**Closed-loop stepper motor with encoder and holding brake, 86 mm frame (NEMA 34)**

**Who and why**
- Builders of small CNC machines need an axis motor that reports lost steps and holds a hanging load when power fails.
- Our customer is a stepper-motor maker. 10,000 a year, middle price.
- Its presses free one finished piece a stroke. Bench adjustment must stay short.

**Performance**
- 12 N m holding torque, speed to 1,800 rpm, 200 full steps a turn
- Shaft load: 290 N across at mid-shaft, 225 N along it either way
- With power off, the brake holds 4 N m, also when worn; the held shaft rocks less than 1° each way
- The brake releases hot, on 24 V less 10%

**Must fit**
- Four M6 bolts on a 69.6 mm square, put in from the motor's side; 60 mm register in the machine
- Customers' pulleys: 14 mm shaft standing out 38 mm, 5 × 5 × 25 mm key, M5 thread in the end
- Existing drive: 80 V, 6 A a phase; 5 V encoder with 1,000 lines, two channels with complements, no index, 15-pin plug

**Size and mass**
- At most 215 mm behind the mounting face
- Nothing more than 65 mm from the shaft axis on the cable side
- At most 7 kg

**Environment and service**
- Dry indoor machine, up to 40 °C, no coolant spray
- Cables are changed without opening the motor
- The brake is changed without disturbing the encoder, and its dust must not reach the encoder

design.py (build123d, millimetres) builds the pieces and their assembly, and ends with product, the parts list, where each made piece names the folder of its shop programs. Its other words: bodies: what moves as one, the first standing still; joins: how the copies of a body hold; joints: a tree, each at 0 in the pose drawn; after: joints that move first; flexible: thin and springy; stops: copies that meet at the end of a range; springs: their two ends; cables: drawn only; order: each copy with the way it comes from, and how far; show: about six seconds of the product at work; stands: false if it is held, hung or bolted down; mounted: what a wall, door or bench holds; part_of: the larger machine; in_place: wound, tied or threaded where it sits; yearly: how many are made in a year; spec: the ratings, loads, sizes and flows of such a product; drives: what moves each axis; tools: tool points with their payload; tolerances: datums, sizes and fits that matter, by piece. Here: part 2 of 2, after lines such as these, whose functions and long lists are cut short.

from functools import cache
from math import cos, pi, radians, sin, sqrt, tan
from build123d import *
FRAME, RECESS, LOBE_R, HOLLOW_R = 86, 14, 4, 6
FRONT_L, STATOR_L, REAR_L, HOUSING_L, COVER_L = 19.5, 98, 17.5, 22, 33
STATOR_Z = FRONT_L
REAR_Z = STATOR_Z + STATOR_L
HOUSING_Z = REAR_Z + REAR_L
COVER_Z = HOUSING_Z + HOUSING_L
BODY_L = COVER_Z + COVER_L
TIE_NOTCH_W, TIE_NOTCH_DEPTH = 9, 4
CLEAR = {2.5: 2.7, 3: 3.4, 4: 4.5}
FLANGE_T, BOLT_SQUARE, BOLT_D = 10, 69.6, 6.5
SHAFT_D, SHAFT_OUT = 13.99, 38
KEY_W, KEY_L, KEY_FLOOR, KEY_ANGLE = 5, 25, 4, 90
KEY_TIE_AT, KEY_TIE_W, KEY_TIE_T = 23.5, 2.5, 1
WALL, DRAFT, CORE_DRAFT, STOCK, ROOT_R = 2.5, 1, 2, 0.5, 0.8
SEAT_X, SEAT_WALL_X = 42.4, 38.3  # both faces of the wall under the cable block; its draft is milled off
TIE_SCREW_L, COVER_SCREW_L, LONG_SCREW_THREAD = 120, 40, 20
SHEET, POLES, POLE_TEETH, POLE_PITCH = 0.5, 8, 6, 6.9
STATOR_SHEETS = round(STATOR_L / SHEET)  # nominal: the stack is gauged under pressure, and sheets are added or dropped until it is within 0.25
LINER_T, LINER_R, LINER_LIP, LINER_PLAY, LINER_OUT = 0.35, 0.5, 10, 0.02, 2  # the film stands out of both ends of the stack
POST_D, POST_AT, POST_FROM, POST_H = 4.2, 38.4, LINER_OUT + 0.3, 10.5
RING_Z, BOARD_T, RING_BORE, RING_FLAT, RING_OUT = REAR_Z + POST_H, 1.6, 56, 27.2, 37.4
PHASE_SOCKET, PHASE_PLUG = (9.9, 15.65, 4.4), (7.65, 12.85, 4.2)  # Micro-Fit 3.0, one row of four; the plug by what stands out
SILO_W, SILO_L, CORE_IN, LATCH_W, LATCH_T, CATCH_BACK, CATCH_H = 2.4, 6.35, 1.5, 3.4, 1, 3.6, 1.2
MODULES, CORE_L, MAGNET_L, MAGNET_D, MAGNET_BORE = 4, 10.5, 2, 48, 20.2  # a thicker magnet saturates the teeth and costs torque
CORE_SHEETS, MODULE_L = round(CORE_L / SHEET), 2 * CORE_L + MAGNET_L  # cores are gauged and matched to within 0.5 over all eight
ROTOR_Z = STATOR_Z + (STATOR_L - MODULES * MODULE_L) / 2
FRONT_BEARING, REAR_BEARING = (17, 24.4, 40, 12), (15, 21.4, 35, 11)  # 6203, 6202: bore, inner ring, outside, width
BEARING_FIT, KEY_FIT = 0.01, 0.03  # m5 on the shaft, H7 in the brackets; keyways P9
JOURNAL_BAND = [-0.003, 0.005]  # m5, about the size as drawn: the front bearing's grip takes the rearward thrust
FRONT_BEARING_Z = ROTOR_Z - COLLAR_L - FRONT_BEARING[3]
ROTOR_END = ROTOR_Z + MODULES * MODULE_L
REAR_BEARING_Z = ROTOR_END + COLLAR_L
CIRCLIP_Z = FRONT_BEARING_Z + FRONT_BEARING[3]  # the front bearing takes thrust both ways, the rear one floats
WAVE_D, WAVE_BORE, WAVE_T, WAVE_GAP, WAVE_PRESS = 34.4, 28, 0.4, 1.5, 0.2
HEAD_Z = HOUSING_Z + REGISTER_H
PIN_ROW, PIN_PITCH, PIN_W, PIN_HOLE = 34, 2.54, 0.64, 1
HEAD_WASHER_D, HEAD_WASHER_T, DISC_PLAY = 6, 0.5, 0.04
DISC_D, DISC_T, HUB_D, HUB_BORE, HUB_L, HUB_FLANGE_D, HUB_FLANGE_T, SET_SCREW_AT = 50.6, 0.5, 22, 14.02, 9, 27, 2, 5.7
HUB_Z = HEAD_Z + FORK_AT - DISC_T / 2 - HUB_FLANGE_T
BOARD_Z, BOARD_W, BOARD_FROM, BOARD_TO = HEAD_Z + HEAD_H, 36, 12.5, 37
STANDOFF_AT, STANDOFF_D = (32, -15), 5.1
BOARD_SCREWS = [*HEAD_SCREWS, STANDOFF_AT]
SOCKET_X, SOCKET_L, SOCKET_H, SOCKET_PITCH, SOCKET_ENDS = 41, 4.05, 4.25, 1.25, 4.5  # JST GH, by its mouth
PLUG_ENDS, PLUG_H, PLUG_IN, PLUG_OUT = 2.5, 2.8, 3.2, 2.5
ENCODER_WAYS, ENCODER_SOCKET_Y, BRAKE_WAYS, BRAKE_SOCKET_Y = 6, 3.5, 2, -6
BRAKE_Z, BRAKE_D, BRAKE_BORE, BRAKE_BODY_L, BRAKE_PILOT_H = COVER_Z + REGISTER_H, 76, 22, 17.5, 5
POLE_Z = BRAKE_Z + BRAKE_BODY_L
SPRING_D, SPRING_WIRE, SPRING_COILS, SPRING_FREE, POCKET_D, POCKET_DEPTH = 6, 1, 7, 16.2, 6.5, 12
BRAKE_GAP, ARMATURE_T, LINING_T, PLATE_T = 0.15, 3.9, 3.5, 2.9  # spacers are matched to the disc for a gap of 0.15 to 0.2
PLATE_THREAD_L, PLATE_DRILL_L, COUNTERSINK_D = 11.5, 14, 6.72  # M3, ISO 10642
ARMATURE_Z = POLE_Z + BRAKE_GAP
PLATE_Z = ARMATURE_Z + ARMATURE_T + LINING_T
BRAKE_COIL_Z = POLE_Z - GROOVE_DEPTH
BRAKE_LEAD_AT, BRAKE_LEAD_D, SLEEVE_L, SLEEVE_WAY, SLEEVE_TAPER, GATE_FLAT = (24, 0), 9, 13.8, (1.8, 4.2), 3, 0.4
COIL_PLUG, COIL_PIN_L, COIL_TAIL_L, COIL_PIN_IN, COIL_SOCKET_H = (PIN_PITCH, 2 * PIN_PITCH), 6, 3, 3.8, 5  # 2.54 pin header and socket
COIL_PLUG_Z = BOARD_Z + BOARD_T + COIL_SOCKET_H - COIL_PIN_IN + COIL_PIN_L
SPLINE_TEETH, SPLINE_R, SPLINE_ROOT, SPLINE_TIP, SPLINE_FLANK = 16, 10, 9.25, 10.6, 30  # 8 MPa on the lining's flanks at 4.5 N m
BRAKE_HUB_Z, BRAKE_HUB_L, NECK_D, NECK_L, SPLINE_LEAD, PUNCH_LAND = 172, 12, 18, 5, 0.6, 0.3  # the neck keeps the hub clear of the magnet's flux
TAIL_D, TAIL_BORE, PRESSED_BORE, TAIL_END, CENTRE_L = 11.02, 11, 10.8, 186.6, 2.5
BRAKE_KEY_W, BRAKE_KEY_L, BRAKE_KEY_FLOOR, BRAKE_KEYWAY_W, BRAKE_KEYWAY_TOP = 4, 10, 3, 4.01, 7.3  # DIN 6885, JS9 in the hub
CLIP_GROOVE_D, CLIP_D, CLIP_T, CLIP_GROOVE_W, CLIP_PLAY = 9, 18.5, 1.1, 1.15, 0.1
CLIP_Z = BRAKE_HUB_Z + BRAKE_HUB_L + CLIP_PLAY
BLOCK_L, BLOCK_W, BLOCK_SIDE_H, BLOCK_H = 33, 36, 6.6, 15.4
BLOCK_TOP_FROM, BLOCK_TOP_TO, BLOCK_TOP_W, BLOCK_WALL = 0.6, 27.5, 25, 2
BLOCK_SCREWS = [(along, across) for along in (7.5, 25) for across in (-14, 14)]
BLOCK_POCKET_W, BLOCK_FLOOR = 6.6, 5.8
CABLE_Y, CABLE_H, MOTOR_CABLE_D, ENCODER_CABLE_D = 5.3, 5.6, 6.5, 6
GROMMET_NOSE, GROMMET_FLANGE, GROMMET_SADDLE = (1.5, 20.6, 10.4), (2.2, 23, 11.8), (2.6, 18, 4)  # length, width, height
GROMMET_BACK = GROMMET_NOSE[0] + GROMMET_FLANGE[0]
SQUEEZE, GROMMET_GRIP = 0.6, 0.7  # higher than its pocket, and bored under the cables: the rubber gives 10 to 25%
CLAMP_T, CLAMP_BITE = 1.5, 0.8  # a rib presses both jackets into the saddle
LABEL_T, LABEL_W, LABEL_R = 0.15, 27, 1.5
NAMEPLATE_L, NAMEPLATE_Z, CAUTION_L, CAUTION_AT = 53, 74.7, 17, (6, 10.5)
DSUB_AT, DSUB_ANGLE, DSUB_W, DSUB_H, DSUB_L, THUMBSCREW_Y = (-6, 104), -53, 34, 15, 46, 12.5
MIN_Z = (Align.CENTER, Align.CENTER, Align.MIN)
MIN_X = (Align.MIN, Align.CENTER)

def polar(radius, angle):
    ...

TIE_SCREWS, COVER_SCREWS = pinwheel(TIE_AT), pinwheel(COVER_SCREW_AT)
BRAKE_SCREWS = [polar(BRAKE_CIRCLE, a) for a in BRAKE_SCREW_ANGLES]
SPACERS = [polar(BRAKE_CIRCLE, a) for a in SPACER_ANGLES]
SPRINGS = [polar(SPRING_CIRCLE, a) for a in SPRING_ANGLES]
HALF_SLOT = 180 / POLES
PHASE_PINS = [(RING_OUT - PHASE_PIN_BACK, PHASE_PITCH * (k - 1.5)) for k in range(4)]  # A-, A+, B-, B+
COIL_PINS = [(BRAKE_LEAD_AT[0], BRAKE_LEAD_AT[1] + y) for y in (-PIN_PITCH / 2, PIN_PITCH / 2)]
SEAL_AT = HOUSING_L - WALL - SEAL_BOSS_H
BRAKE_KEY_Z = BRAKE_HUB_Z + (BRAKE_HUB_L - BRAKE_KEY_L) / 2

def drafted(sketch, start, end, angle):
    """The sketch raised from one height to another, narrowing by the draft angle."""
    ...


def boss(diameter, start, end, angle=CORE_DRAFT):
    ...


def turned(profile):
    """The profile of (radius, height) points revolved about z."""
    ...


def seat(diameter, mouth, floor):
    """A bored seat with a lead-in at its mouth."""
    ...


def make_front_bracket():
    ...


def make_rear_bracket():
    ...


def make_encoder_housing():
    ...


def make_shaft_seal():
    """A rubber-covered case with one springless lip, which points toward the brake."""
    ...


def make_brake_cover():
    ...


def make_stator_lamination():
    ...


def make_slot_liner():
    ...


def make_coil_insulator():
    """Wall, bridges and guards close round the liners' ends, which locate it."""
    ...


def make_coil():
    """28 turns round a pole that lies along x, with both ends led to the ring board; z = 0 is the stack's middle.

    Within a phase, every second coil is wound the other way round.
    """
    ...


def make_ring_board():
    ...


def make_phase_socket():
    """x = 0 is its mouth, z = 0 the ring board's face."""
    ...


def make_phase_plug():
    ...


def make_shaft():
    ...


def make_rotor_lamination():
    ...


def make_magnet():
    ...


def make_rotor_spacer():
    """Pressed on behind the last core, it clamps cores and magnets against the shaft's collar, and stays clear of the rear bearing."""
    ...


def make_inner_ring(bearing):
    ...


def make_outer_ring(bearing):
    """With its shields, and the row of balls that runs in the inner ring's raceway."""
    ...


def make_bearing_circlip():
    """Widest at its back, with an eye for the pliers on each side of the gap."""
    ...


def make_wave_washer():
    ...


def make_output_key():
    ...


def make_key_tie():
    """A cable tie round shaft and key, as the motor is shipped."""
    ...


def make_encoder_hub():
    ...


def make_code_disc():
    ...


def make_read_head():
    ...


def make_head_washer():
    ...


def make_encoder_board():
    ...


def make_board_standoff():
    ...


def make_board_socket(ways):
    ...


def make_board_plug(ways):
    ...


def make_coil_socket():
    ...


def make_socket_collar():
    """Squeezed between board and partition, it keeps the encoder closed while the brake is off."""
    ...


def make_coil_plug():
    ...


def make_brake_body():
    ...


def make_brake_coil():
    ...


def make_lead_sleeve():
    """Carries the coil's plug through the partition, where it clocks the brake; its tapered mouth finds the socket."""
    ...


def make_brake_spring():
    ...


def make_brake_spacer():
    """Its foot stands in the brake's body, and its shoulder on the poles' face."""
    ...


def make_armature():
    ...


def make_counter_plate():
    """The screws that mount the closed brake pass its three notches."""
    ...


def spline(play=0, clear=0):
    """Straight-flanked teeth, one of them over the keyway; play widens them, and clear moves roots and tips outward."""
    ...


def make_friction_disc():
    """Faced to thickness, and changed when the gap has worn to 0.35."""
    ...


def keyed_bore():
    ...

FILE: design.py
def pressed_hub():
    land, foot = SPLINE_TIP - PUNCH_LAND, BRAKE_HUB_L - SPLINE_LEAD  # the teeth's lead-in ends in a flat, so that the punch has no feather edge
    with BuildPart() as hub:
        Cylinder(NECK_D / 2, NECK_L, align=MIN_Z)
        with BuildSketch(Plane.XY.offset(NECK_L)):
            add(spline())
        extrude(amount=BRAKE_HUB_L - NECK_L)
        add(turned([(land - SPLINE_LEAD, BRAKE_HUB_L), (land, foot), (NECK_D, foot), (NECK_D, BRAKE_HUB_L)]), mode=Mode.SUBTRACT)
        extrude(keyed_bore(), BRAKE_HUB_L, mode=Mode.SUBTRACT)
    return hub.part


def make_brake_hub():
    with BuildPart() as hub:
        add(pressed_hub())
        with Locations(Location(), Location((0, 0, BRAKE_HUB_L), (180, 0, 0))):
            add(seat(TAIL_BORE, 0, BRAKE_HUB_L / 2), mode=Mode.SUBTRACT)
    return hub.part


def make_brake_key():
    with BuildPart() as key:
        with BuildSketch(Plane.YZ):
            with Locations((0, BRAKE_KEY_L / 2)):
                SlotOverall(BRAKE_KEY_L, BRAKE_KEY_W, rotation=90)
        extrude(amount=BRAKE_KEY_W)
    return key.part


def make_clip():
    with BuildPart() as clip:
        with BuildSketch():
            Circle(CLIP_D / 2)
            Circle(CLIP_GROOVE_D / 2, mode=Mode.SUBTRACT)
            Rectangle(CLIP_D, 0.85 * CLIP_GROOVE_D, align=MIN_X, mode=Mode.SUBTRACT)
        extrude(amount=CLIP_T)
    return clip.part


# Cable block: x runs rearward from its front face, z up from its seat


def block_body(inset=0):
    lean, knee, top = BLOCK_SIDE_H * tan(radians(DRAFT)), BLOCK_SIDE_H - inset / 4, BLOCK_H - inset
    rear, side, crown = BLOCK_L - inset, BLOCK_W / 2 - inset, (BLOCK_TOP_W - inset) / 2
    with BuildPart() as body:
        with BuildSketch(Plane.XZ):
            Polygon((inset, 0), (rear, 0), (rear - lean, knee), (BLOCK_TOP_TO - inset / 2, top), (BLOCK_TOP_FROM + inset, top), align=None)
        extrude(amount=BLOCK_W, both=True)
        with BuildSketch(Plane.YZ):
            Polygon((-side, 0), (side, 0), (side - lean, knee), (crown, top), (-crown, top), (lean - side, knee), align=None)
        extrude(amount=2 * BLOCK_L, both=True, mode=Mode.INTERSECT)
        if not inset:
            fillet([edge for edge in body.edges() if edge.center().Z > 0.1], 0.8)
    return body.part


def block_pockets(width, start, end):
    """A U-shaped post at each screw, open toward the block's side."""
    with BuildSketch() as plan:
        with Locations((BLOCK_POCKET_W / 2, 0)):
            SlotCenterToCenter(BLOCK_POCKET_W, width)
    with BuildPart() as pockets:
        with Locations(*[Location((x, y), 90 if y > 0 else -90) for x, y in BLOCK_SCREWS]):
            add(drafted(plan.sketch, start, end, DRAFT))
    return pockets.part


def grommet_body(start=0):
    with BuildPart() as body:
        for x, (length, width, height) in ((0, GROMMET_NOSE), (GROMMET_NOSE[0], GROMMET_FLANGE)):
            with BuildSketch(mode=Mode.PRIVATE) as plan:
                with Locations((x, 0)):
                    Rectangle(length + (1 if x == 0 else 0), width, align=MIN_X)
            add(drafted(plan.sketch, start, height, DRAFT))
    return body.part


def cable_ways(height, under=0):
    with BuildPart() as ways:
        with BuildSketch(Plane.YZ):
            for y, d in ((CABLE_Y, MOTOR_CABLE_D), (-CABLE_Y, ENCODER_CABLE_D)):
                with Locations((y, height)):
                    Circle((d - under) / 2)
        extrude(amount=BLOCK_L)
    return ways.part


def clamp_rib():
    """Runs between the two front screws, which draw it down on the cables."""
    with BuildSketch() as plan:
        with Locations((GROMMET_BACK, 0)):
            Rectangle(CLAMP_T, BLOCK_TOP_W, align=MIN_X)
    with BuildPart() as rib:
        add(drafted(plan.sketch, BLOCK_H, CABLE_H, DRAFT))
        add(cable_ways(CABLE_H - CLAMP_BITE), mode=Mode.SUBTRACT)
    return rib.part


def block_room():
    with BuildPart() as room:
        add(block_body(BLOCK_WALL))
        add(block_pockets(BLOCK_POCKET_W + 3, BLOCK_H, 0), mode=Mode.SUBTRACT)
        add(clamp_rib(), mode=Mode.SUBTRACT)
        add(grommet_body())
    return room.part


def make_cable_block():
    with BuildPart() as block:
        add(block_body())
        add(block_room(), mode=Mode.SUBTRACT)
        add(block_pockets(BLOCK_POCKET_W, BLOCK_H + 1, BLOCK_FLOOR), mode=Mode.SUBTRACT)
        with Locations(*BLOCK_SCREWS):
            add(boss(CLEAR[3] + 0.2, BLOCK_FLOOR, 0, DRAFT), mode=Mode.SUBTRACT)
    return block.part


def make_grommet():
    length, width, height = GROMMET_SADDLE
    with BuildPart() as grommet:
        add(grommet_body(-SQUEEZE))
        with BuildSketch(Plane.XY.offset(-SQUEEZE)):
            with Locations((GROMMET_BACK, 0)):
                Rectangle(2 * length, width)
        extrude(amount=height + SQUEEZE)
        add(cable_ways(CABLE_H, GROMMET_GRIP), mode=Mode.SUBTRACT)
    return grommet.part


def make_label(length):
    with BuildPart() as label:
        with BuildSketch():
            RectangleRounded(length, LABEL_W, LABEL_R)
        extrude(amount=LABEL_T)
    return label.part


# Encoder plug, a moulded DE-15 (IEC 60807-3, shell E): x runs from its flange toward the cable


def make_plug_hood():
    with BuildPart() as hood:
        with BuildSketch():
            RectangleRounded(4, DSUB_W, 1.5, align=MIN_X)
            Rectangle(20, 19, align=MIN_X)
            RectangleRounded(34, 19, 5, align=MIN_X)
        extrude(amount=DSUB_H / 2, both=True)
        chamfer(hood.edges().group_by(Axis.Z)[0] + hood.edges().group_by(Axis.Z)[-1], 1)
        with BuildSketch(Plane.YZ.offset(2)):  # barrels for the thumbscrews
            SlotOverall(DSUB_W - 1, 8)
        extrude(amount=18)
        with Locations((23, 0, DSUB_H / 2), (23, 0, -DSUB_H / 2)):  # finger grip
            with GridLocations(2, 0, 6, 1):
                Box(1, 10, 1, mode=Mode.SUBTRACT)
        with BuildSketch(Plane.YZ.offset(DSUB_L)):  # ribbed strain relief
            Circle(4.5)
        extrude(amount=-14)
        with BuildSketch(*[Plane.YZ.offset(DSUB_L - 3 * k) for k in range(4)]):
            Circle(5.8)
        extrude(amount=-1.8)
        with BuildSketch(Plane.YZ):
            with GridLocations(2 * THUMBSCREW_Y, 0, 2, 1):
                Circle(1.4)
        extrude(amount=DSUB_L, mode=Mode.SUBTRACT)
    return hood.part


def make_plug_shell():
    with BuildSketch(Plane.YZ) as mouth:
        Trapezoid(18.5, 9.2, 80)
        fillet(mouth.vertices(), 2.5)
        offset(amount=-0.45, mode=Mode.SUBTRACT)
        with Locations((0.55, -2), (-0.55, 0), (0.55, 2)):
            with GridLocations(2.3, 0, 5, 1):
                Circle(0.4)
    with BuildPart() as shell:
        with BuildSketch(Plane.YZ):
            RectangleRounded(30.8, 12.5, 1)
            with GridLocations(2 * THUMBSCREW_Y, 0, 2, 1):
                Circle(1.5, mode=Mode.SUBTRACT)
        extrude(amount=-0.8)
        extrude(mouth.sketch, 6.5, dir=(-1, 0, 0))
    return shell.part


def make_plug_thumbscrew():
    return turned([(0, -4), (1.4, -4), (1.4, 20), (2.8, 20), (2.8, 35), (2.2, 36), (0, 36)])


# Screws


def shank(d, length):
    return [(0, -length), (0.39 * d, -length), (d / 2, 0.12 * d - length), (d / 2, 0)]


def make_pan_screw(d, length):
    head_d, head_h = {2.5: (5, 2.1), 3: (5.6, 2.4), 4: (8, 3.1)}[d]
    with BuildPart() as screw:
        add(turned(shank(d, length) + [(head_d / 2, 0), (head_d / 2, head_h), (0, head_h)]))
        fillet(screw.edges().group_by(Axis.Z)[-1], head_h / 2)
        with BuildSketch(Plane.XZ, Plane.YZ):
            Polygon((-0.15 * d, 0.3 * head_h), (0.15 * d, 0.3 * head_h), (0.5 * d, head_h), (-0.5 * d, head_h), align=None)
        extrude(amount=0.11 * d, both=True, mode=Mode.SUBTRACT)
    return screw.part


def make_socket_screw(d, length, key, head_d=0, head_h=0):
    head = [(head_d / 2, 0), (head_d / 2, head_h - 0.4), (head_d / 2 - 0.35, head_h)] if head_h else []
    with BuildPart() as screw:
        add(turned(shank(d, length) + head + [(0, head_h)]))
        with BuildSketch(Plane.XY.offset(head_h)):
            RegularPolygon(key / 2, 6, major_radius=False)
        extrude(amount=-0.55 * d, mode=Mode.SUBTRACT)
    return screw.part


def make_plate_screw():
    with BuildPart() as screw:
        add(turned([*shank(3, 20)[:-1], (3 / 2, (3 - COUNTERSINK_D) / 2), (COUNTERSINK_D / 2, 0), (0, 0)]))
        with BuildSketch():
            RegularPolygon(1, 6, major_radius=False)
        extrude(amount=-1.3, mode=Mode.SUBTRACT)
    return screw.part


# Places in the product: the motor lies on its side, shaft toward +x

AXIS_H = FRAME / 2
OVER = Rot(180, 0, 0)
MOTOR = Plane((0, 0, AXIS_H), x_dir=(0, -1, 0), z_dir=(-1, 0, 0)).location
ROTOR = MOTOR * Rot(0, 0, KEY_ANGLE)
BLOCK = MOTOR * Plane((SEAT_X, 0, REAR_Z), x_dir=(0, 0, 1), z_dir=(1, 0, 0)).location
TOP = Plane((0, FRAME / 2, 0), x_dir=(0, 0, 1), z_dir=(0, 1, 0)).location
PHASE_PORT = MOTOR * Pos(RING_OUT, 0, RING_Z + BOARD_T)
ENCODER_PORT = MOTOR * Pos(SOCKET_X, ENCODER_SOCKET_Y, BOARD_Z) * OVER
BRAKE_PORT = MOTOR * Pos(SOCKET_X, BRAKE_SOCKET_Y, BOARD_Z) * OVER
DSUB = Pos(*DSUB_AT, DSUB_H / 2) * Rot(0, 0, DSUB_ANGLE)
MAGNETS = [ROTOR_Z + m * MODULE_L + CORE_L for m in range(MODULES)]
# Like poles face each other between modules: N S, S N, N S, S N. South cores are turned over.
CORES = [(z, (m + side) % 2) for m, magnet in enumerate(MAGNETS) for side, z in enumerate((magnet - CORE_L, magnet + MAGNET_L))]
ROTOR_SHEETS = [Pos(0, 0, z + (k + south) * SHEET) * Rot(180 * south, 0, 0) for z, south in CORES for k in range(CORE_SHEETS)]
SPRING_Z = POLE_Z - POCKET_DEPTH

if __name__ == "__main__":
    stator_sheet, rotor_sheet = make_stator_lamination(), make_rotor_lamination()
    liner, insulator, coil = make_slot_liner(), make_coil_insulator(), make_coil()
    magnet, head_washer, plate_screw = make_magnet(), make_head_washer(), make_plate_screw()
    spring, brake_spacer, thumbscrew = make_brake_spring(), make_brake_spacer(), make_plug_thumbscrew()
    tie_screw, housing_screw, cover_screw = make_pan_screw(4, TIE_SCREW_L), make_pan_screw(3, 30), make_pan_screw(3, COVER_SCREW_L)
    block_screw, head_screw, brake_screw = make_pan_screw(3, 10), make_pan_screw(2.5, 16), make_socket_screw(4, 25, 3, 7, 4)
    assembly = Compound(children=[
        MOTOR * Pos(0, 0, REAR_Z) * make_rear_bracket(),  # Rear bracket-1
        MOTOR * Pos(0, 0, STATOR_Z) * OVER * make_front_bracket(),  # Front bracket-1
        MOTOR * Pos(0, 0, HOUSING_Z) * make_encoder_housing(),  # Encoder housing-1
        MOTOR * Pos(0, 0, HOUSING_Z + SEAL_AT) * make_shaft_seal(),  # Shaft seal-1
        MOTOR * Pos(0, 0, COVER_Z) * make_brake_cover(),  # Brake cover-1
        *[MOTOR * Pos(x, y, TIE_NOTCH_DEPTH) * OVER * tie_screw for x, y in TIE_SCREWS],  # Tie screw
        *[MOTOR * Pos(x, y, COVER_Z) * housing_screw for x, y in TIE_SCREWS],  # Housing screw
        *[MOTOR * Pos(x, y, BODY_L) * cover_screw for x, y in COVER_SCREWS],  # Cover screw
        *[MOTOR * Pos(0, 0, STATOR_Z + k * SHEET) * stator_sheet for k in range(STATOR_SHEETS)],  # Stator lamination
        *[MOTOR * Pos(0, 0, STATOR_Z - LINER_OUT) * Rot(0, 0, HALF_SLOT * (2 * k + 1)) * liner for k in range(POLES)],  # Slot liner
        MOTOR * Pos(0, 0, STATOR_Z) * OVER * insulator,  # Coil insulator-1
        MOTOR * Pos(0, 0, REAR_Z) * insulator,  # Coil insulator-2
        *[MOTOR * Pos(0, 0, STATOR_Z + STATOR_L / 2) * Rot(0, 0, 360 / POLES * k) * coil for k in range(POLES)],  # Stator winding
        MOTOR * Pos(0, 0, RING_Z) * make_ring_board(),  # Ring board-1
        PHASE_PORT * make_phase_socket(),  # Phase socket-1
        PHASE_PORT * make_phase_plug(),  # Phase plug-1
        ROTOR * make_shaft(),  # Shaft-1
        *[ROTOR * place * rotor_sheet for place in ROTOR_SHEETS],  # Rotor lamination
        *[ROTOR * Pos(0, 0, z) * magnet for z in MAGNETS],  # Rotor magnet
        ROTOR * Pos(0, 0, ROTOR_END) * make_rotor_spacer(),  # Rotor spacer-1
        ROTOR * Pos(0, 0, FRONT_BEARING_Z) * make_inner_ring(FRONT_BEARING),  # Front bearing inner-1
        MOTOR * Pos(0, 0, FRONT_BEARING_Z) * make_outer_ring(FRONT_BEARING),  # Front bearing outer-1
        MOTOR * Pos(0, 0, CIRCLIP_Z) * make_bearing_circlip(),  # Bearing circlip-1
        ROTOR * Pos(0, 0, REAR_BEARING_Z) * make_inner_ring(REAR_BEARING),  # Rear bearing inner-1
        MOTOR * Pos(0, 0, REAR_BEARING_Z) * make_outer_ring(REAR_BEARING),  # Rear bearing outer-1
        MOTOR * Pos(0, 0, REAR_BEARING_Z + REAR_BEARING[3] - WAVE_PRESS) * make_wave_washer(),  # Wave washer-1
        ROTOR * Pos(KEY_FLOOR, 0, -SHAFT_OUT) * make_output_key(),  # Output key-1
        ROTOR * Pos(0, 0, -KEY_TIE_AT) * make_key_tie(),  # Key tie-1
        ROTOR * Pos(0, 0, HUB_Z) * make_encoder_hub(),  # Encoder hub-1
        ROTOR * Pos(0, 0, HUB_Z + HUB_FLANGE_T) * make_code_disc(),  # Code disc-1
        ROTOR * Pos(SHAFT_D / 2 + 4, 0, HUB_Z + SET_SCREW_AT) * Rot(0, 90, 0) * make_socket_screw(3, 4, 1.5),  # Set screw-1
        MOTOR * Pos(0, 0, HEAD_Z) * make_read_head(),  # Read head-1
        MOTOR * Pos(0, 0, BOARD_Z) * make_encoder_board(),  # Encoder board-1
        MOTOR * Pos(*STANDOFF_AT, HEAD_Z) * make_board_standoff(),  # Board standoff-1
        *[MOTOR * Pos(x, y, BOARD_Z + BOARD_T) * head_washer for x, y in BOARD_SCREWS],  # Head washer
        *[MOTOR * Pos(x, y, BOARD_Z + BOARD_T + HEAD_WASHER_T) * head_screw for x, y in BOARD_SCREWS],  # Head screw
        ENCODER_PORT * make_board_socket(ENCODER_WAYS),  # Board socket-1
        ENCODER_PORT * make_board_plug(ENCODER_WAYS),  # Board plug-1
        BRAKE_PORT * make_board_socket(BRAKE_WAYS),  # Brake socket-1
        BRAKE_PORT * make_board_plug(BRAKE_WAYS),  # Brake plug-1
        MOTOR * Pos(*BRAKE_LEAD_AT, BOARD_Z + BOARD_T) * make_coil_socket(),  # Coil socket-1
        MOTOR * Pos(*BRAKE_LEAD_AT, BOARD_Z + BOARD_T) * make_socket_collar(),  # Socket collar-1
        MOTOR * Pos(*BRAKE_LEAD_AT, COIL_PLUG_Z) * make_coil_plug(),  # Coil plug-1
        MOTOR * Pos(0, 0, BRAKE_Z) * make_brake_body(),  # Brake body-1
        MOTOR * Pos(0, 0, BRAKE_COIL_Z) * make_brake_coil(),  # Brake coil-1
        MOTOR * Pos(*BRAKE_LEAD_AT, BRAKE_COIL_Z - SLEEVE_L) * make_lead_sleeve(),  # Lead sleeve-1
        *[MOTOR * Pos(x, y, SPRING_Z) * spring for x, y in SPRINGS],  # Brake spring
        *[MOTOR * Pos(x, y, POLE_Z) * brake_spacer for x, y in SPACERS],  # Brake spacer
        MOTOR * Pos(0, 0, ARMATURE_Z) * make_armature(),  # Armature-1
        ROTOR * Pos(0, 0, ARMATURE_Z + ARMATURE_T) * make_friction_disc(),  # Friction disc-1
        MOTOR * Pos(0, 0, PLATE_Z) * make_counter_plate(),  # Counter plate-1
        *[MOTOR * Pos(x, y, PLATE_Z + PLATE_T) * plate_screw for x, y in SPACERS],  # Plate screw
        *[MOTOR * Pos(x, y, POLE_Z) * brake_screw for x, y in BRAKE_SCREWS],  # Brake screw
        ROTOR * Pos(0, 0, BRAKE_HUB_Z) * make_brake_hub(),  # Brake hub-1
        ROTOR * Pos(BRAKE_KEY_FLOOR, 0, BRAKE_KEY_Z) * make_brake_key(),  # Brake key-1
        ROTOR * Pos(0, 0, CLIP_Z) * Rot(0, 0, 180) * make_clip(),  # Hub clip-1
        BLOCK * make_cable_block(),  # Cable block-1
        BLOCK * make_grommet(),  # Grommet-1
        *[BLOCK * Pos(x, y, BLOCK_FLOOR) * block_screw for x, y in BLOCK_SCREWS],  # Block screw
        MOTOR * Pos(0, 0, NAMEPLATE_Z) * TOP * make_label(NAMEPLATE_L),  # Nameplate-1
        MOTOR * Pos(CAUTION_AT[0], 0, HOUSING_Z - STOCK) * TOP * Rot(0, DRAFT, 0) * Pos(CAUTION_AT[1] + STOCK, 0) * make_label(CAUTION_L),  # Caution label-1
        DSUB * make_plug_hood(),  # Plug hood-1
        DSUB * make_plug_shell(),  # Plug shell-1
        *[DSUB * Pos(0, y) * Rot(0, 90, 0) * thumbscrew for y in (-THUMBSCREW_Y, THUMBSCREW_Y)],  # Plug thumbscrew
    ])


FORWARD, REARWARD, NEAR, FAR, UP = [1, 0, 0], [-1, 0, 0], [0, -1, 0], [0, 1, 0], [0, 0, 1]


def at(x, y, z):
    """A point of the motor's frame, in the product's."""
    return [-z, -x, y + AXIS_H]


def in_block(x, y, z):
    """A point of the cable block's frame, in the product's."""
    return at(SEAT_X + z, -y, REAR_Z + x)


def copies(name, count, first=1):
    return [f"{name}-{first + k}" for k in range(count)]


def cable(d, colour, *points):
    """Each point is a place, or a place and the way the cable runs there."""
    return {"d": d, "finish": f"{colour} plastic", "through": [["frame", *p] if isinstance(p, tuple) else ["frame", p] for p in points]}


def put(names, way, travel):
    return {"put": [names] if isinstance(names, str) else names, "from": way, "travel": travel}


def stacked(sheets):
    return [{"put": sheets[:1]}, *[put(sheet, REARWARD, 2) for sheet in sheets[1:]]]


def bonded(sheets):
    return [[a, b, "glue"] for a, b in zip(sheets, sheets[1:])]


JACKET_END = GROMMET_BACK + GROMMET_SADDLE[0]
STRIPPED_AT, STRIPPED_WAY = [-165, 126, 39], [-0.92, -0.39, 0]
MOTOR_CABLE = cable(
    MOTOR_CABLE_D, "black", (in_block(JACKET_END, CABLE_Y, CABLE_H), FORWARD), (in_block(-1, CABLE_Y, CABLE_H), FORWARD),
    [-86, -56, 32], [-59, -60, 27], [-29, -58, 22], [1, -53, 18], [19, -41, 16], [27, -21, 15], [41, 27, 17], [42, 61, 21],
    [33, 94, 26], [13, 120, 31], [-23, 139, 36], [-65, 145, 39], [-115, 141, 40], (STRIPPED_AT, STRIPPED_WAY),
)
ENCODER_CABLE = cable(
    ENCODER_CABLE_D, "black", (in_block(JACKET_END, -CABLE_Y, CABLE_H), FORWARD), (in_block(-1, -CABLE_Y, CABLE_H), FORWARD),
    [-100, -48, 45], [-81, -48, 35], [-54, -50, 20], [-26, -49, 8], [-2, -48, 4], [16, -30, 3], [24, 0, 3], [29, 36, 5],
    (list((DSUB * Pos(DSUB_L, 0)).position), [*polar(-1, DSUB_ANGLE), 0]),
)
PHASE_CORES = [("red", 1, 1.3), ("black", -0.6, 1.5), ("blue", -1, -1.3), ("yellow", -1.6, 0.2)]  # A-, A+, B-, B+, and each one's place in the jacket
BRAKE_CORES = [("grey", 1.7, -0.3), ("white", 1.2, -1.3)]
ENCODER_CORES = ["red", "white", "black", "blue", "yellow", "green"]  # 5 V, ground, A+, A-, B+, B-
# Both cables end in plugs under the block, so that they are fitted and changed with the motor shut.
PHASE_ENTRY_X, PHASE_ENTRY_Z = POST_H + BOARD_T + PHASE_SOCKET[2] / 2, RING_OUT + PHASE_PLUG[0] - CORE_IN - SEAT_X
PLUG_ENTRY_X, PLUG_ENTRY_Z = BOARD_Z - SOCKET_H / 2 - REAR_Z, SOCKET_X + PLUG_OUT - SEAT_X
PASS_Y = 7  # the thin cores pass the phases' on either side
PHASE_LEADS = [
    cable(1.5, colour, (in_block(JACKET_END, CABLE_Y + u, CABLE_H + v), REARWARD), (in_block(PHASE_ENTRY_X, -y, PHASE_ENTRY_Z), FAR))
    for (colour, u, v), (_, y) in zip(PHASE_CORES, PHASE_PINS)
]
BRAKE_LEADS = [
    cable(1, colour, (in_block(JACKET_END, CABLE_Y + u, CABLE_H + v), REARWARD), (in_block(PHASE_ENTRY_X, PASS_Y + 0.5 - k, CABLE_H + v), REARWARD),
          (in_block(PLUG_ENTRY_X, SOCKET_PITCH * (0.5 - k) - BRAKE_SOCKET_Y, PLUG_ENTRY_Z), FAR))
    for k, (colour, u, v) in enumerate(BRAKE_CORES)
]
COIL_ENDS = [cable(0.5, "red", at(x, y, COIL_PLUG_Z + PIN_PITCH + COIL_TAIL_L), at(x, y, BRAKE_COIL_Z)) for x, y in COIL_PINS]
ENCODER_LEADS = [  # a bundle three wide and two high, which fans out to the plug
    cable(0.9, colour, *[(in_block(x, k // 2 - 1 - y, CABLE_H - 0.5 + k % 2), REARWARD) for x, y in ((JACKET_END, CABLE_Y), (PHASE_ENTRY_X, PASS_Y))],
          (in_block(PLUG_ENTRY_X, SOCKET_PITCH * (k - 2.5) - ENCODER_SOCKET_Y, PLUG_ENTRY_Z), FAR))
    for k, colour in enumerate(ENCODER_CORES)
]
CORE_TIPS = [[-195 + 1.2 * k, 112 - 2.3 * k, 37] for k in range(len(PHASE_CORES) + len(BRAKE_CORES))]
STRIPPED_ENDS = [
    cable(d, colour, ([STRIPPED_AT[0], STRIPPED_AT[1] + 2 - 0.8 * k, STRIPPED_AT[2] + 1.6 * (k % 2) - 0.8], STRIPPED_WAY), CORE_TIPS[k])
    for k, (colour, d) in enumerate([("black", 1.5), ("blue", 1.5), ("grey", 1), ("red", 1.5), ("white", 1), ("yellow", 1.5)])
]
TINNED_TIPS = [{"d": 1, "finish": "zinc steel", "through": [["frame", [x, y, z]], ["frame", [x - 4, y - 3, z]]]} for x, y, z in CORE_TIPS]

STACK = copies("Stator lamination", STATOR_SHEETS)
CORE_STACKS = [copies("Rotor lamination", CORE_SHEETS, 1 + k * CORE_SHEETS) for k in range(len(CORES))]
WINDINGS, LINERS, MAGNET_RINGS = copies("Stator winding", POLES), copies("Slot liner", POLES), copies("Rotor magnet", MODULES)
FRONT_BEARING_NAME = "deep groove ball bearing 6203 2Z C4, 17 x 40 x 12"
REAR_BEARING_NAME = "deep groove ball bearing 6202 2Z C4, 15 x 35 x 11"
DSUB_NAME = "moulded DE-15 encoder plug with 4-40 thumbscrews"
JST_NAME = "JST GH 6-way latching connector, 1 A, 105 C"
BRAKE_PLUG_NAME = "JST GH 2-way latching connector, 1 A, 105 C"
PHASE_PLUG_NAME = "Micro-Fit 3.0 type 4-way latching connector, right-angle header, 8.5 A, 125 C"
COIL_PLUG_NAME = "2.54 mm pin header and socket, 2-way, gold plated, 3 A, 125 C"


def made(folder, material, finish):
    return {"folder": folder, "material": material, "finish": finish}


def long_screw(d, pitch, length, finish, grams):
    """A motor's through screw: the head of ISO 7045, on a shank longer than that standard lists."""
    thread = {"male": True, "d": d, "pitch": pitch, "from": [0, 0, LONG_SCREW_THREAD - length], "to": [0, 0, -length]}
    return {"bought": f"motor through screw M{d} x {length}, cross-recessed pan head", "material": "bolt steel 23MnB4", "finish": finish, "grams": grams, "threads": [thread]}


product = {
    "name": "NEMA 34 closed-loop stepper motor, 12 N m, with brake",
    "yearly": 10000,
    "pieces": {
        "Front bracket": made("front_bracket", "aluminium A380", "black paint"),
        "Rear bracket": made("rear_bracket", "aluminium A380", "black paint"),
        "Encoder housing": made("encoder_housing", "aluminium A380", "black paint"),
        "Brake cover": made("brake_cover", "aluminium A380", "black paint"),
        "Stator lamination": made("stator_lamination", "electrical steel M400-50A", "black paint"),
        "Rotor lamination": made("rotor_lamination", "electrical steel M400-50A", "steel"),
        "Slot liner": made("slot_liner", "PET", "white plastic"),
        "Coil insulator": made("coil_insulator", "PA6-GF30 V0", "white plastic"),
        "Ring board": made("ring_board", "FR4", "green plastic"),
        "Shaft": made("shaft", "stainless steel 303", "stainless steel"),
        "Rotor spacer": made("rotor_spacer", "aluminium 6061-T6", "aluminium"),
        "Encoder hub": made("encoder_hub", "aluminium 6061-T6", "aluminium"),
        "Encoder board": made("encoder_board", "FR4", "green plastic"),
        "Brake body": made("brake_body", "free-cutting steel 11SMnPb30", "zinc steel"),
        "Armature": made("armature", "steel DC01", "steel"),
        "Counter plate": made("counter_plate", "steel DC01", "steel"),
        "Brake spacer": made("brake_spacer", "free-cutting steel 11SMnPb30", "steel"),
        "Brake spring": made("brake_spring", "spring steel", "steel"),
        "Friction disc": made("friction_disc", "bakelite", "#6b5238 plastic"),
        "Brake hub": made("brake_hub", "sintered steel", "steel"),
        "Lead sleeve": made("lead_sleeve", "PA6-GF30 V0", "white plastic"),
        "Cable block": made("cable_block", "PA6-GF30 V0", "black plastic"),
        "Grommet": made("grommet", "rubber NBR", "black rubber"),
        "Nameplate": made("nameplate", "PET", "white plastic"),  # its print limits a hanging load to 2 N m at the shaft
        "Caution label": made("caution_label", "PET", "white plastic"),
        "Stator winding": {"bought": "enamelled copper wire 1.12 mm, class 155, 28 turns, 6 A", "material": "copper", "finish": "copper", "grams": 60},
        "Brake coil": {"bought": "self-bonded magnet coil 24 V 14 W, 1100 turns of 0.3 mm enamelled copper, class 155", "material": "copper", "finish": "copper", "grams": 105},
        "Rotor magnet": {"bought": "NdFeB ring magnet N38SH 48 x 20.2 x 2, axial", "material": "NdFeB", "finish": "chrome", "grams": 22},
        # Clearance C4: the tight journals and the warm stainless shaft widen the inner rings.
        "Front bearing inner": {"bought": FRONT_BEARING_NAME, "material": "bearing steel 100Cr6", "finish": "steel", "grams": 18},
        "Front bearing outer": {"bought": FRONT_BEARING_NAME, "material": "bearing steel 100Cr6", "finish": "steel", "grams": 47},
        "Rear bearing inner": {"bought": REAR_BEARING_NAME, "material": "bearing steel 100Cr6", "finish": "steel", "grams": 12},
        "Rear bearing outer": {"bought": REAR_BEARING_NAME, "material": "bearing steel 100Cr6", "finish": "steel", "grams": 33},
        "Bearing circlip": {"bought": "internal circlip DIN 472 40 x 1.75", "material": "spring steel", "finish": "blackened steel", "grams": 5, "flexible": True},
        "Wave washer": {"bought": "bearing preload wave washer 34.4 x 28 x 0.4, 3 high, 80 N at 1.5", "material": "spring steel", "finish": "blackened steel", "grams": 1, "flexible": True},
        "Output key": {"bought": "parallel key DIN 6885 5 x 5 x 25, one round end", "material": "steel C45", "finish": "steel", "grams": 4.8},
        "Brake key": {"bought": "parallel key DIN 6885 A 4 x 4 x 10", "material": "steel C45", "finish": "steel", "grams": 1.1},
        "Shaft seal": {"bought": "rotary shaft seal 14 x 22 x 4, springless, greased", "material": "rubber FKM", "finish": "black rubber", "grams": 2},
        "Key tie": {"bought": "nylon cable tie 2.5 mm", "material": "PA6", "finish": "white plastic", "grams": 0.2, "flexible": True},
        "Code disc": {"bought": "glass code disc 50.6 x 22 x 0.5, 1000 lines", "material": "glass", "finish": "chrome", "grams": 2},
        "Read head": {"bought": "optical encoder module, two channels, 1000 lines, 5 V 40 mA, 100 C", "material": "PC", "finish": "black plastic", "grams": 4},
        "Board socket": {"bought": JST_NAME, "material": "PA6", "finish": "white plastic", "grams": 0.2},
        "Board plug": {"bought": JST_NAME, "material": "PA6", "finish": "white plastic", "grams": 0.2},
        "Board standoff": {"bought": "solder-on board spacer 5.1 x 2.7 x 10, tinned", "material": "brass C360", "finish": "zinc steel", "grams": 1.2},
        "Phase socket": {"bought": PHASE_PLUG_NAME, "material": "PA6-GF30 V0", "finish": "black plastic", "grams": 1},
        "Phase plug": {"bought": PHASE_PLUG_NAME, "material": "PA6-GF30 V0", "finish": "black plastic", "grams": 0.9},
        "Coil socket": {"bought": COIL_PLUG_NAME, "material": "PBT-GF30 V0", "finish": "black plastic", "grams": 0.15},
        "Socket collar": {"bought": "NBR rubber tube 13 x 10, cut to 7 mm", "material": "rubber NBR", "finish": "black rubber", "grams": 0.5},
        "Coil plug": {"bought": COIL_PLUG_NAME, "material": "PBT-GF30 V0", "finish": "black plastic", "grams": 0.15},
        "Brake plug": {"bought": BRAKE_PLUG_NAME, "material": "PA6", "finish": "white plastic", "grams": 0.1},
        "Brake socket": {"bought": BRAKE_PLUG_NAME, "material": "PA6", "finish": "white plastic", "grams": 0.1},
        "Plug hood": {"bought": DSUB_NAME, "material": "PVC", "finish": "black plastic", "grams": 18},
        "Plug shell": {"bought": DSUB_NAME, "material": "steel DC01", "finish": "zinc steel", "grams": 4},
        "Plug thumbscrew": {"bought": DSUB_NAME, "material": "PVC", "finish": "black plastic", "grams": 2},  # steel in a PVC grip
        "Tie screw": long_screw(4, 0.7, TIE_SCREW_L, "zinc steel", 12),
        # Housing, cover and block screws come with a locking patch (DIN 267-28), which their names don't say
        "Housing screw": {"bought": "ISO7045 M3x30", "finish": "blackened steel"},
        "Cover screw": long_screw(3, 0.5, COVER_SCREW_L, "blackened steel", 2.3),
        "Block screw": {"bought": "ISO7045 M3x10", "finish": "blackened steel"},
        "Head screw": {"bought": "ISO7045 M2.5x16"},
        "Head washer": {"bought": "DIN137 M2.5"},
        "Brake screw": {"bought": "ISO4762 M4x25"},
        "Plate screw": {"bought": "ISO10642 M3x20"},
        "Set screw": {"bought": "ISO4026 M3x4"},
        "Hub clip": {"bought": "DIN6799 9"},
    },
    "bodies": {
        "frame": ["Rear bracket-1"],
        "rotor": [  # the friction disc also floats along its hub, by half the brake's gap
            "Shaft-1", *sum(CORE_STACKS, []), *MAGNET_RINGS, "Rotor spacer-1", "Front bearing inner-1", "Rear bearing inner-1",
            "Output key-1", "Key tie-1", "Encoder hub-1", "Code disc-1", "Set screw-1", "Brake hub-1", "Brake key-1", "Hub clip-1", "Friction disc-1",
        ],
        "armature": ["Armature-1"],
    },

    "joins": [
        *bonded(STACK),  # bonding varnish, baked under pressure
        *[join for core in CORE_STACKS for join in bonded(core)],
        *[[core[0], "Shaft-1", "glue"] for core in CORE_STACKS],  # every sheet is bonded to the shaft, and drives it by its tab
        *[[name, CORE_STACKS[2 * m][-1], "glue"] for m, name in enumerate(MAGNET_RINGS)],
        *[[name, "Shaft-1", "press"] for name in ("Front bearing inner-1", "Rear bearing inner-1", "Rotor spacer-1", "Brake key-1", "Brake hub-1")],
        ["Shaft seal-1", "Encoder housing-1", "press"],
        *[[name, end, "tie"] for name in WINDINGS for end in copies("Coil insulator", 2)],
        *[[name, film, "glue"] for name, film in zip(WINDINGS, LINERS)],  # impregnating varnish
        *[[name, "Ring board-1", "solder"] for name in WINDINGS],
        *[[name, "Rear bracket-1", "glue"] for name in copies("Tie screw", 4)],  # thread locker
        *[[name, "Encoder housing-1", "glue"] for name in copies("Brake screw", 3)],  # thread locker
        *[[name, "Brake body-1", "glue"] for name in copies("Plate screw", 3)],  # thread locker
        ["Set screw-1", "Encoder hub-1", "glue"],  # thread locker
        ["Key tie-1", "Shaft-1", "tie"],  # for shipping only: it is cut off before the motor runs
        ["Key tie-1", "Output key-1", "tie"],  # the key is also pressed into its open keyway
        ["Code disc-1", "Encoder hub-1", "glue"],
        *[[name, "Encoder board-1", "solder"] for name in ("Read head-1", "Board standoff-1", "Board socket-1", "Brake socket-1", "Coil socket-1")],
        ["Phase socket-1", "Ring board-1", "solder"],
        ["Socket collar-1", "Encoder board-1", "glue"],
        ["Brake coil-1", "Brake body-1", "glue"],  # potted
        ["Lead sleeve-1", "Brake body-1", "glue"],  # potted with the coil
        ["Coil plug-1", "Lead sleeve-1", "glue"],  # potted with the coil
        ["Nameplate-1", STACK[round((NAMEPLATE_Z - STATOR_Z) / SHEET)], "glue"],  # it sticks to every sheet under it
        ["Caution label-1", "Encoder housing-1", "glue"],
    ],
    "joints": [
        {"name": "brake", "type": "slide", "on": "frame", "moves": "armature", "at": at(0, 0, ARMATURE_Z), "axis": FORWARD, "range": [0, BRAKE_GAP]},
        {"name": "shaft", "type": "hinge", "on": "frame", "moves": "rotor", "at": at(0, 0, 0), "axis": FORWARD, "after": {"brake": BRAKE_GAP}},
    ],
    "stops": [
        {"joint": "brake", "at": 0, "between": ["Armature-1", "Friction disc-1"]},
        {"joint": "brake", "at": BRAKE_GAP, "between": ["Armature-1", "Brake body-1"]},
    ],
    "springs": [
        {"copy": name, "from": ["frame", at(x, y, SPRING_Z)], "to": ["armature", at(x, y, ARMATURE_Z)]}
        for name, (x, y) in zip(copies("Brake spring", len(SPRINGS)), SPRINGS)
    ],
    "drives": [
        # All eight coils and four magnets drive it. A stepper is rated by its holding torque, here with 6 A in both phases, and by its top speed,
        # never both at once: running, it gives about 9.5 N m at 100 rpm, 3.8 at 500 and 0.9 at 1,800. A hanging load is limited to 2 N m, half of what the worn brake must hold.
        {"joint": "shaft", "by": ["Stator winding-1", "Rotor magnet-1"], "rated": 12, "peak": 12, "speed": 10800, "brake": True},
    ],
    "tools": [{"on": "Shaft-1", "at": at(0, 0, -SHAFT_OUT / 2), "payload_kg": 29.6}],  # no mass, but a belt's pull of 290 N
    # Rails, all from the separate drive and its cabinet:
    #   phases A and B: the drive's two bridges, 80 V DC, 6 A (8.2 A peak); four 0.75 mm2 cores of the motor cable, phase plug, ring board, windings
    #   brake: 24 V, 0.6 A through a relay with a suppressor; two 0.14 mm2 cores of the motor cable, brake plug, two tracks of the encoder board, coil plug, brake coil
    #   encoder: the drive's 5 V, 100 mA; DE-15 pins 2, 3 (supply), 1, 13 (A), 11, 12 (B), encoder cable, board plug, line driver, read head
    # All are isolated from the mains and fused in the cabinet. The frame is earthed through its bare mounting face.
    # The machine's stop button disables the drive and opens the brake's relay, so the springs apply the brake.
    "cables": [MOTOR_CABLE, ENCODER_CABLE, *PHASE_LEADS, *BRAKE_LEADS, *COIL_ENDS, *ENCODER_LEADS, *STRIPPED_ENDS, *TINNED_TIPS],
    "order": [
        {"group": "ring", "steps": [{"put": ["Ring board-1"]}, put("Phase socket-1", REARWARD, 10)]},
        {"group": "stator", "steps": [
            *stacked(STACK),
            put(LINERS, REARWARD, STATOR_L + 3 * LINER_OUT),
            put("Coil insulator-1", FORWARD, 10),
            put("Coil insulator-2", REARWARD, 10),
            {"put": WINDINGS, "in_place": "wound"},
            put("@ring", REARWARD, 10),
        ]},
        *[{"group": f"core {k + 1}", "steps": stacked(core)} for k, core in enumerate(CORE_STACKS)],
        {"group": "front end", "steps": [
            {"put": ["Front bracket-1"]},
            put(["Front bearing inner-1", "Front bearing outer-1"], REARWARD, 20),
            put("Bearing circlip-1", REARWARD, 10),
        ]},
        {"group": "rotor", "steps": [
            {"put": ["Shaft-1"]},
            *[put(name, REARWARD, TAIL_END - ROTOR_Z + 2) for m, disc in enumerate(MAGNET_RINGS) for name in (f"@core {2 * m + 1}", disc, f"@core {2 * m + 2}")],
            put("Rotor spacer-1", REARWARD, 80),  # once the glue has cured, the rotor is ground on its journals, washed and magnetised
            put(["Rear bearing inner-1", "Rear bearing outer-1"], REARWARD, 75),
            put("@front end", FORWARD, 65),  # pressed by the inner ring, through the bracket's hole
        ]},
        {"group": "code wheel", "steps": [{"put": ["Encoder hub-1"]}, put("Code disc-1", REARWARD, 10)]},
        {"group": "reader", "steps": [
            {"put": ["Encoder board-1"]},
            put(["Board socket-1", "Brake socket-1", "Board standoff-1", "Read head-1"], FORWARD, 10),
            put("Coil socket-1", REARWARD, 10),
            put("Socket collar-1", REARWARD, 10),
        ]},
        {"group": "housing", "steps": [{"put": ["Encoder housing-1"]}, put("Shaft seal-1", FORWARD, 25)]},
        {"group": "brake", "steps": [  # closed, gauged and tried on the bench
            {"put": ["Brake body-1"]},
            put("Brake coil-1", REARWARD, 15),
            put("Lead sleeve-1", FORWARD, 10),
            put("Coil plug-1", FORWARD, 15),  # soldered to the coil's ends
            put(copies("Brake spring", len(SPRINGS)) + copies("Brake spacer", 3), REARWARD, 30),
            put("Armature-1", REARWARD, 20),
            put("Friction disc-1", REARWARD, 15),  # centred on a splined mandrel in the body's bore
            put("Counter plate-1", REARWARD, 15),  # the mandrel's ram holds it down against the springs
            put(copies("Plate screw", 3), REARWARD, 25),
        ]},
        {"put": ["Rear bracket-1"]},
        put("Wave washer-1", FORWARD, 25),
        put("@stator", FORWARD, 20),
        put("@rotor", FORWARD, 185),
        put(copies("Tie screw", 4), FORWARD, 130),  # 2 N m each: friction at the rims then holds five times the torque
        put("@code wheel", REARWARD, 55),  # set to the fork's height on a shim
        put("Set screw-1", UP, 25),
        {"put": ["@reader"], "path": [[-0.6, 0, 0], [0, 0, 65]]},  # the fork goes over the disc, then down onto its pegs
        put(copies("Head washer", len(BOARD_SCREWS)), REARWARD, 10),  # captive on their screws
        put(copies("Head screw", len(BOARD_SCREWS)), REARWARD, 25),
        put("@housing", REARWARD, 60),
        put(copies("Housing screw", 4), REARWARD, 35),
        put("Brake key-1", UP, 10),
        put("Brake hub-1", REARWARD, 20),
        put("Hub clip-1", UP, 20),
        put("@brake", REARWARD, 45),  # the shaft is turned until the spline enters; pilot and sleeve lead the coil's plug into its socket
        put(copies("Brake screw", 3), REARWARD, 35),
        put("Brake cover-1", REARWARD, 40),
        put(copies("Cover screw", 4), REARWARD, 45),
        put(["Phase plug-1", "Board plug-1", "Brake plug-1"], NEAR, 20),
        put("Grommet-1", NEAR, 15),  # threaded on both cables before their contacts were crimped; it slides back along them for plugging
        put("Cable block-1", NEAR, 20),
        put(copies("Block screw", 4), NEAR, 25),  # 0.3 N m each, on nylon
        put("Output key-1", UP, 10),
        {"put": ["Key tie-1"], "in_place": "tied"},
        put(["Nameplate-1", "Caution label-1"], UP, 10),
        put(["Plug hood-1", "Plug shell-1", *copies("Plug thumbscrew", 2)], UP, 20),  # it comes moulded on its cable
    ],
    "show": [
        {"move": {"brake": BRAKE_GAP}, "seconds": 0.4},
        {"move": {"shaft": 720}, "seconds": 2.6},
        {"move": {"shaft": 630}, "seconds": 0.6},
        {"move": {"shaft": 540}, "seconds": 0.6},
        {"move": {"shaft": 0}, "seconds": 1.6},
        {"move": {"brake": 0}, "seconds": 0.4},
    ],
    "tolerances": {"Shaft": {"features": [
        {"at": [0, (bearing[0] + BEARING_FIT) / 2, z + bearing[3] / 2], "size": JOURNAL_BAND}
        for bearing, z in ((FRONT_BEARING, FRONT_BEARING_Z), (REAR_BEARING, REAR_BEARING_Z))
    ]}},
    "stands": False,
    "mounted": ["Front bracket-1"],
    "part_of": "CNC machine axis",
    "spec": {
        "grams": 6300,
        "mates": [["Front bracket-1", f"holes {BOLT_SQUARE}"]],  # the bolt square of NEMA 34
        "volts": 80,
        "loads": [
            {"on": "Shaft-1", "newtons": 290, "way": [0, 0, -1], "at": at(0, 0, -SHAFT_OUT / 2)},
            {"on": "Shaft-1", "newtons": 225, "way": FORWARD, "at": at(0, 0, -SHAFT_OUT)},
            {"on": "Shaft-1", "newtons": 225, "way": REARWARD, "at": at(0, 0, -SHAFT_OUT)},
            {"joint": "shaft", "newton_metres": 12},
        ],
    },
}
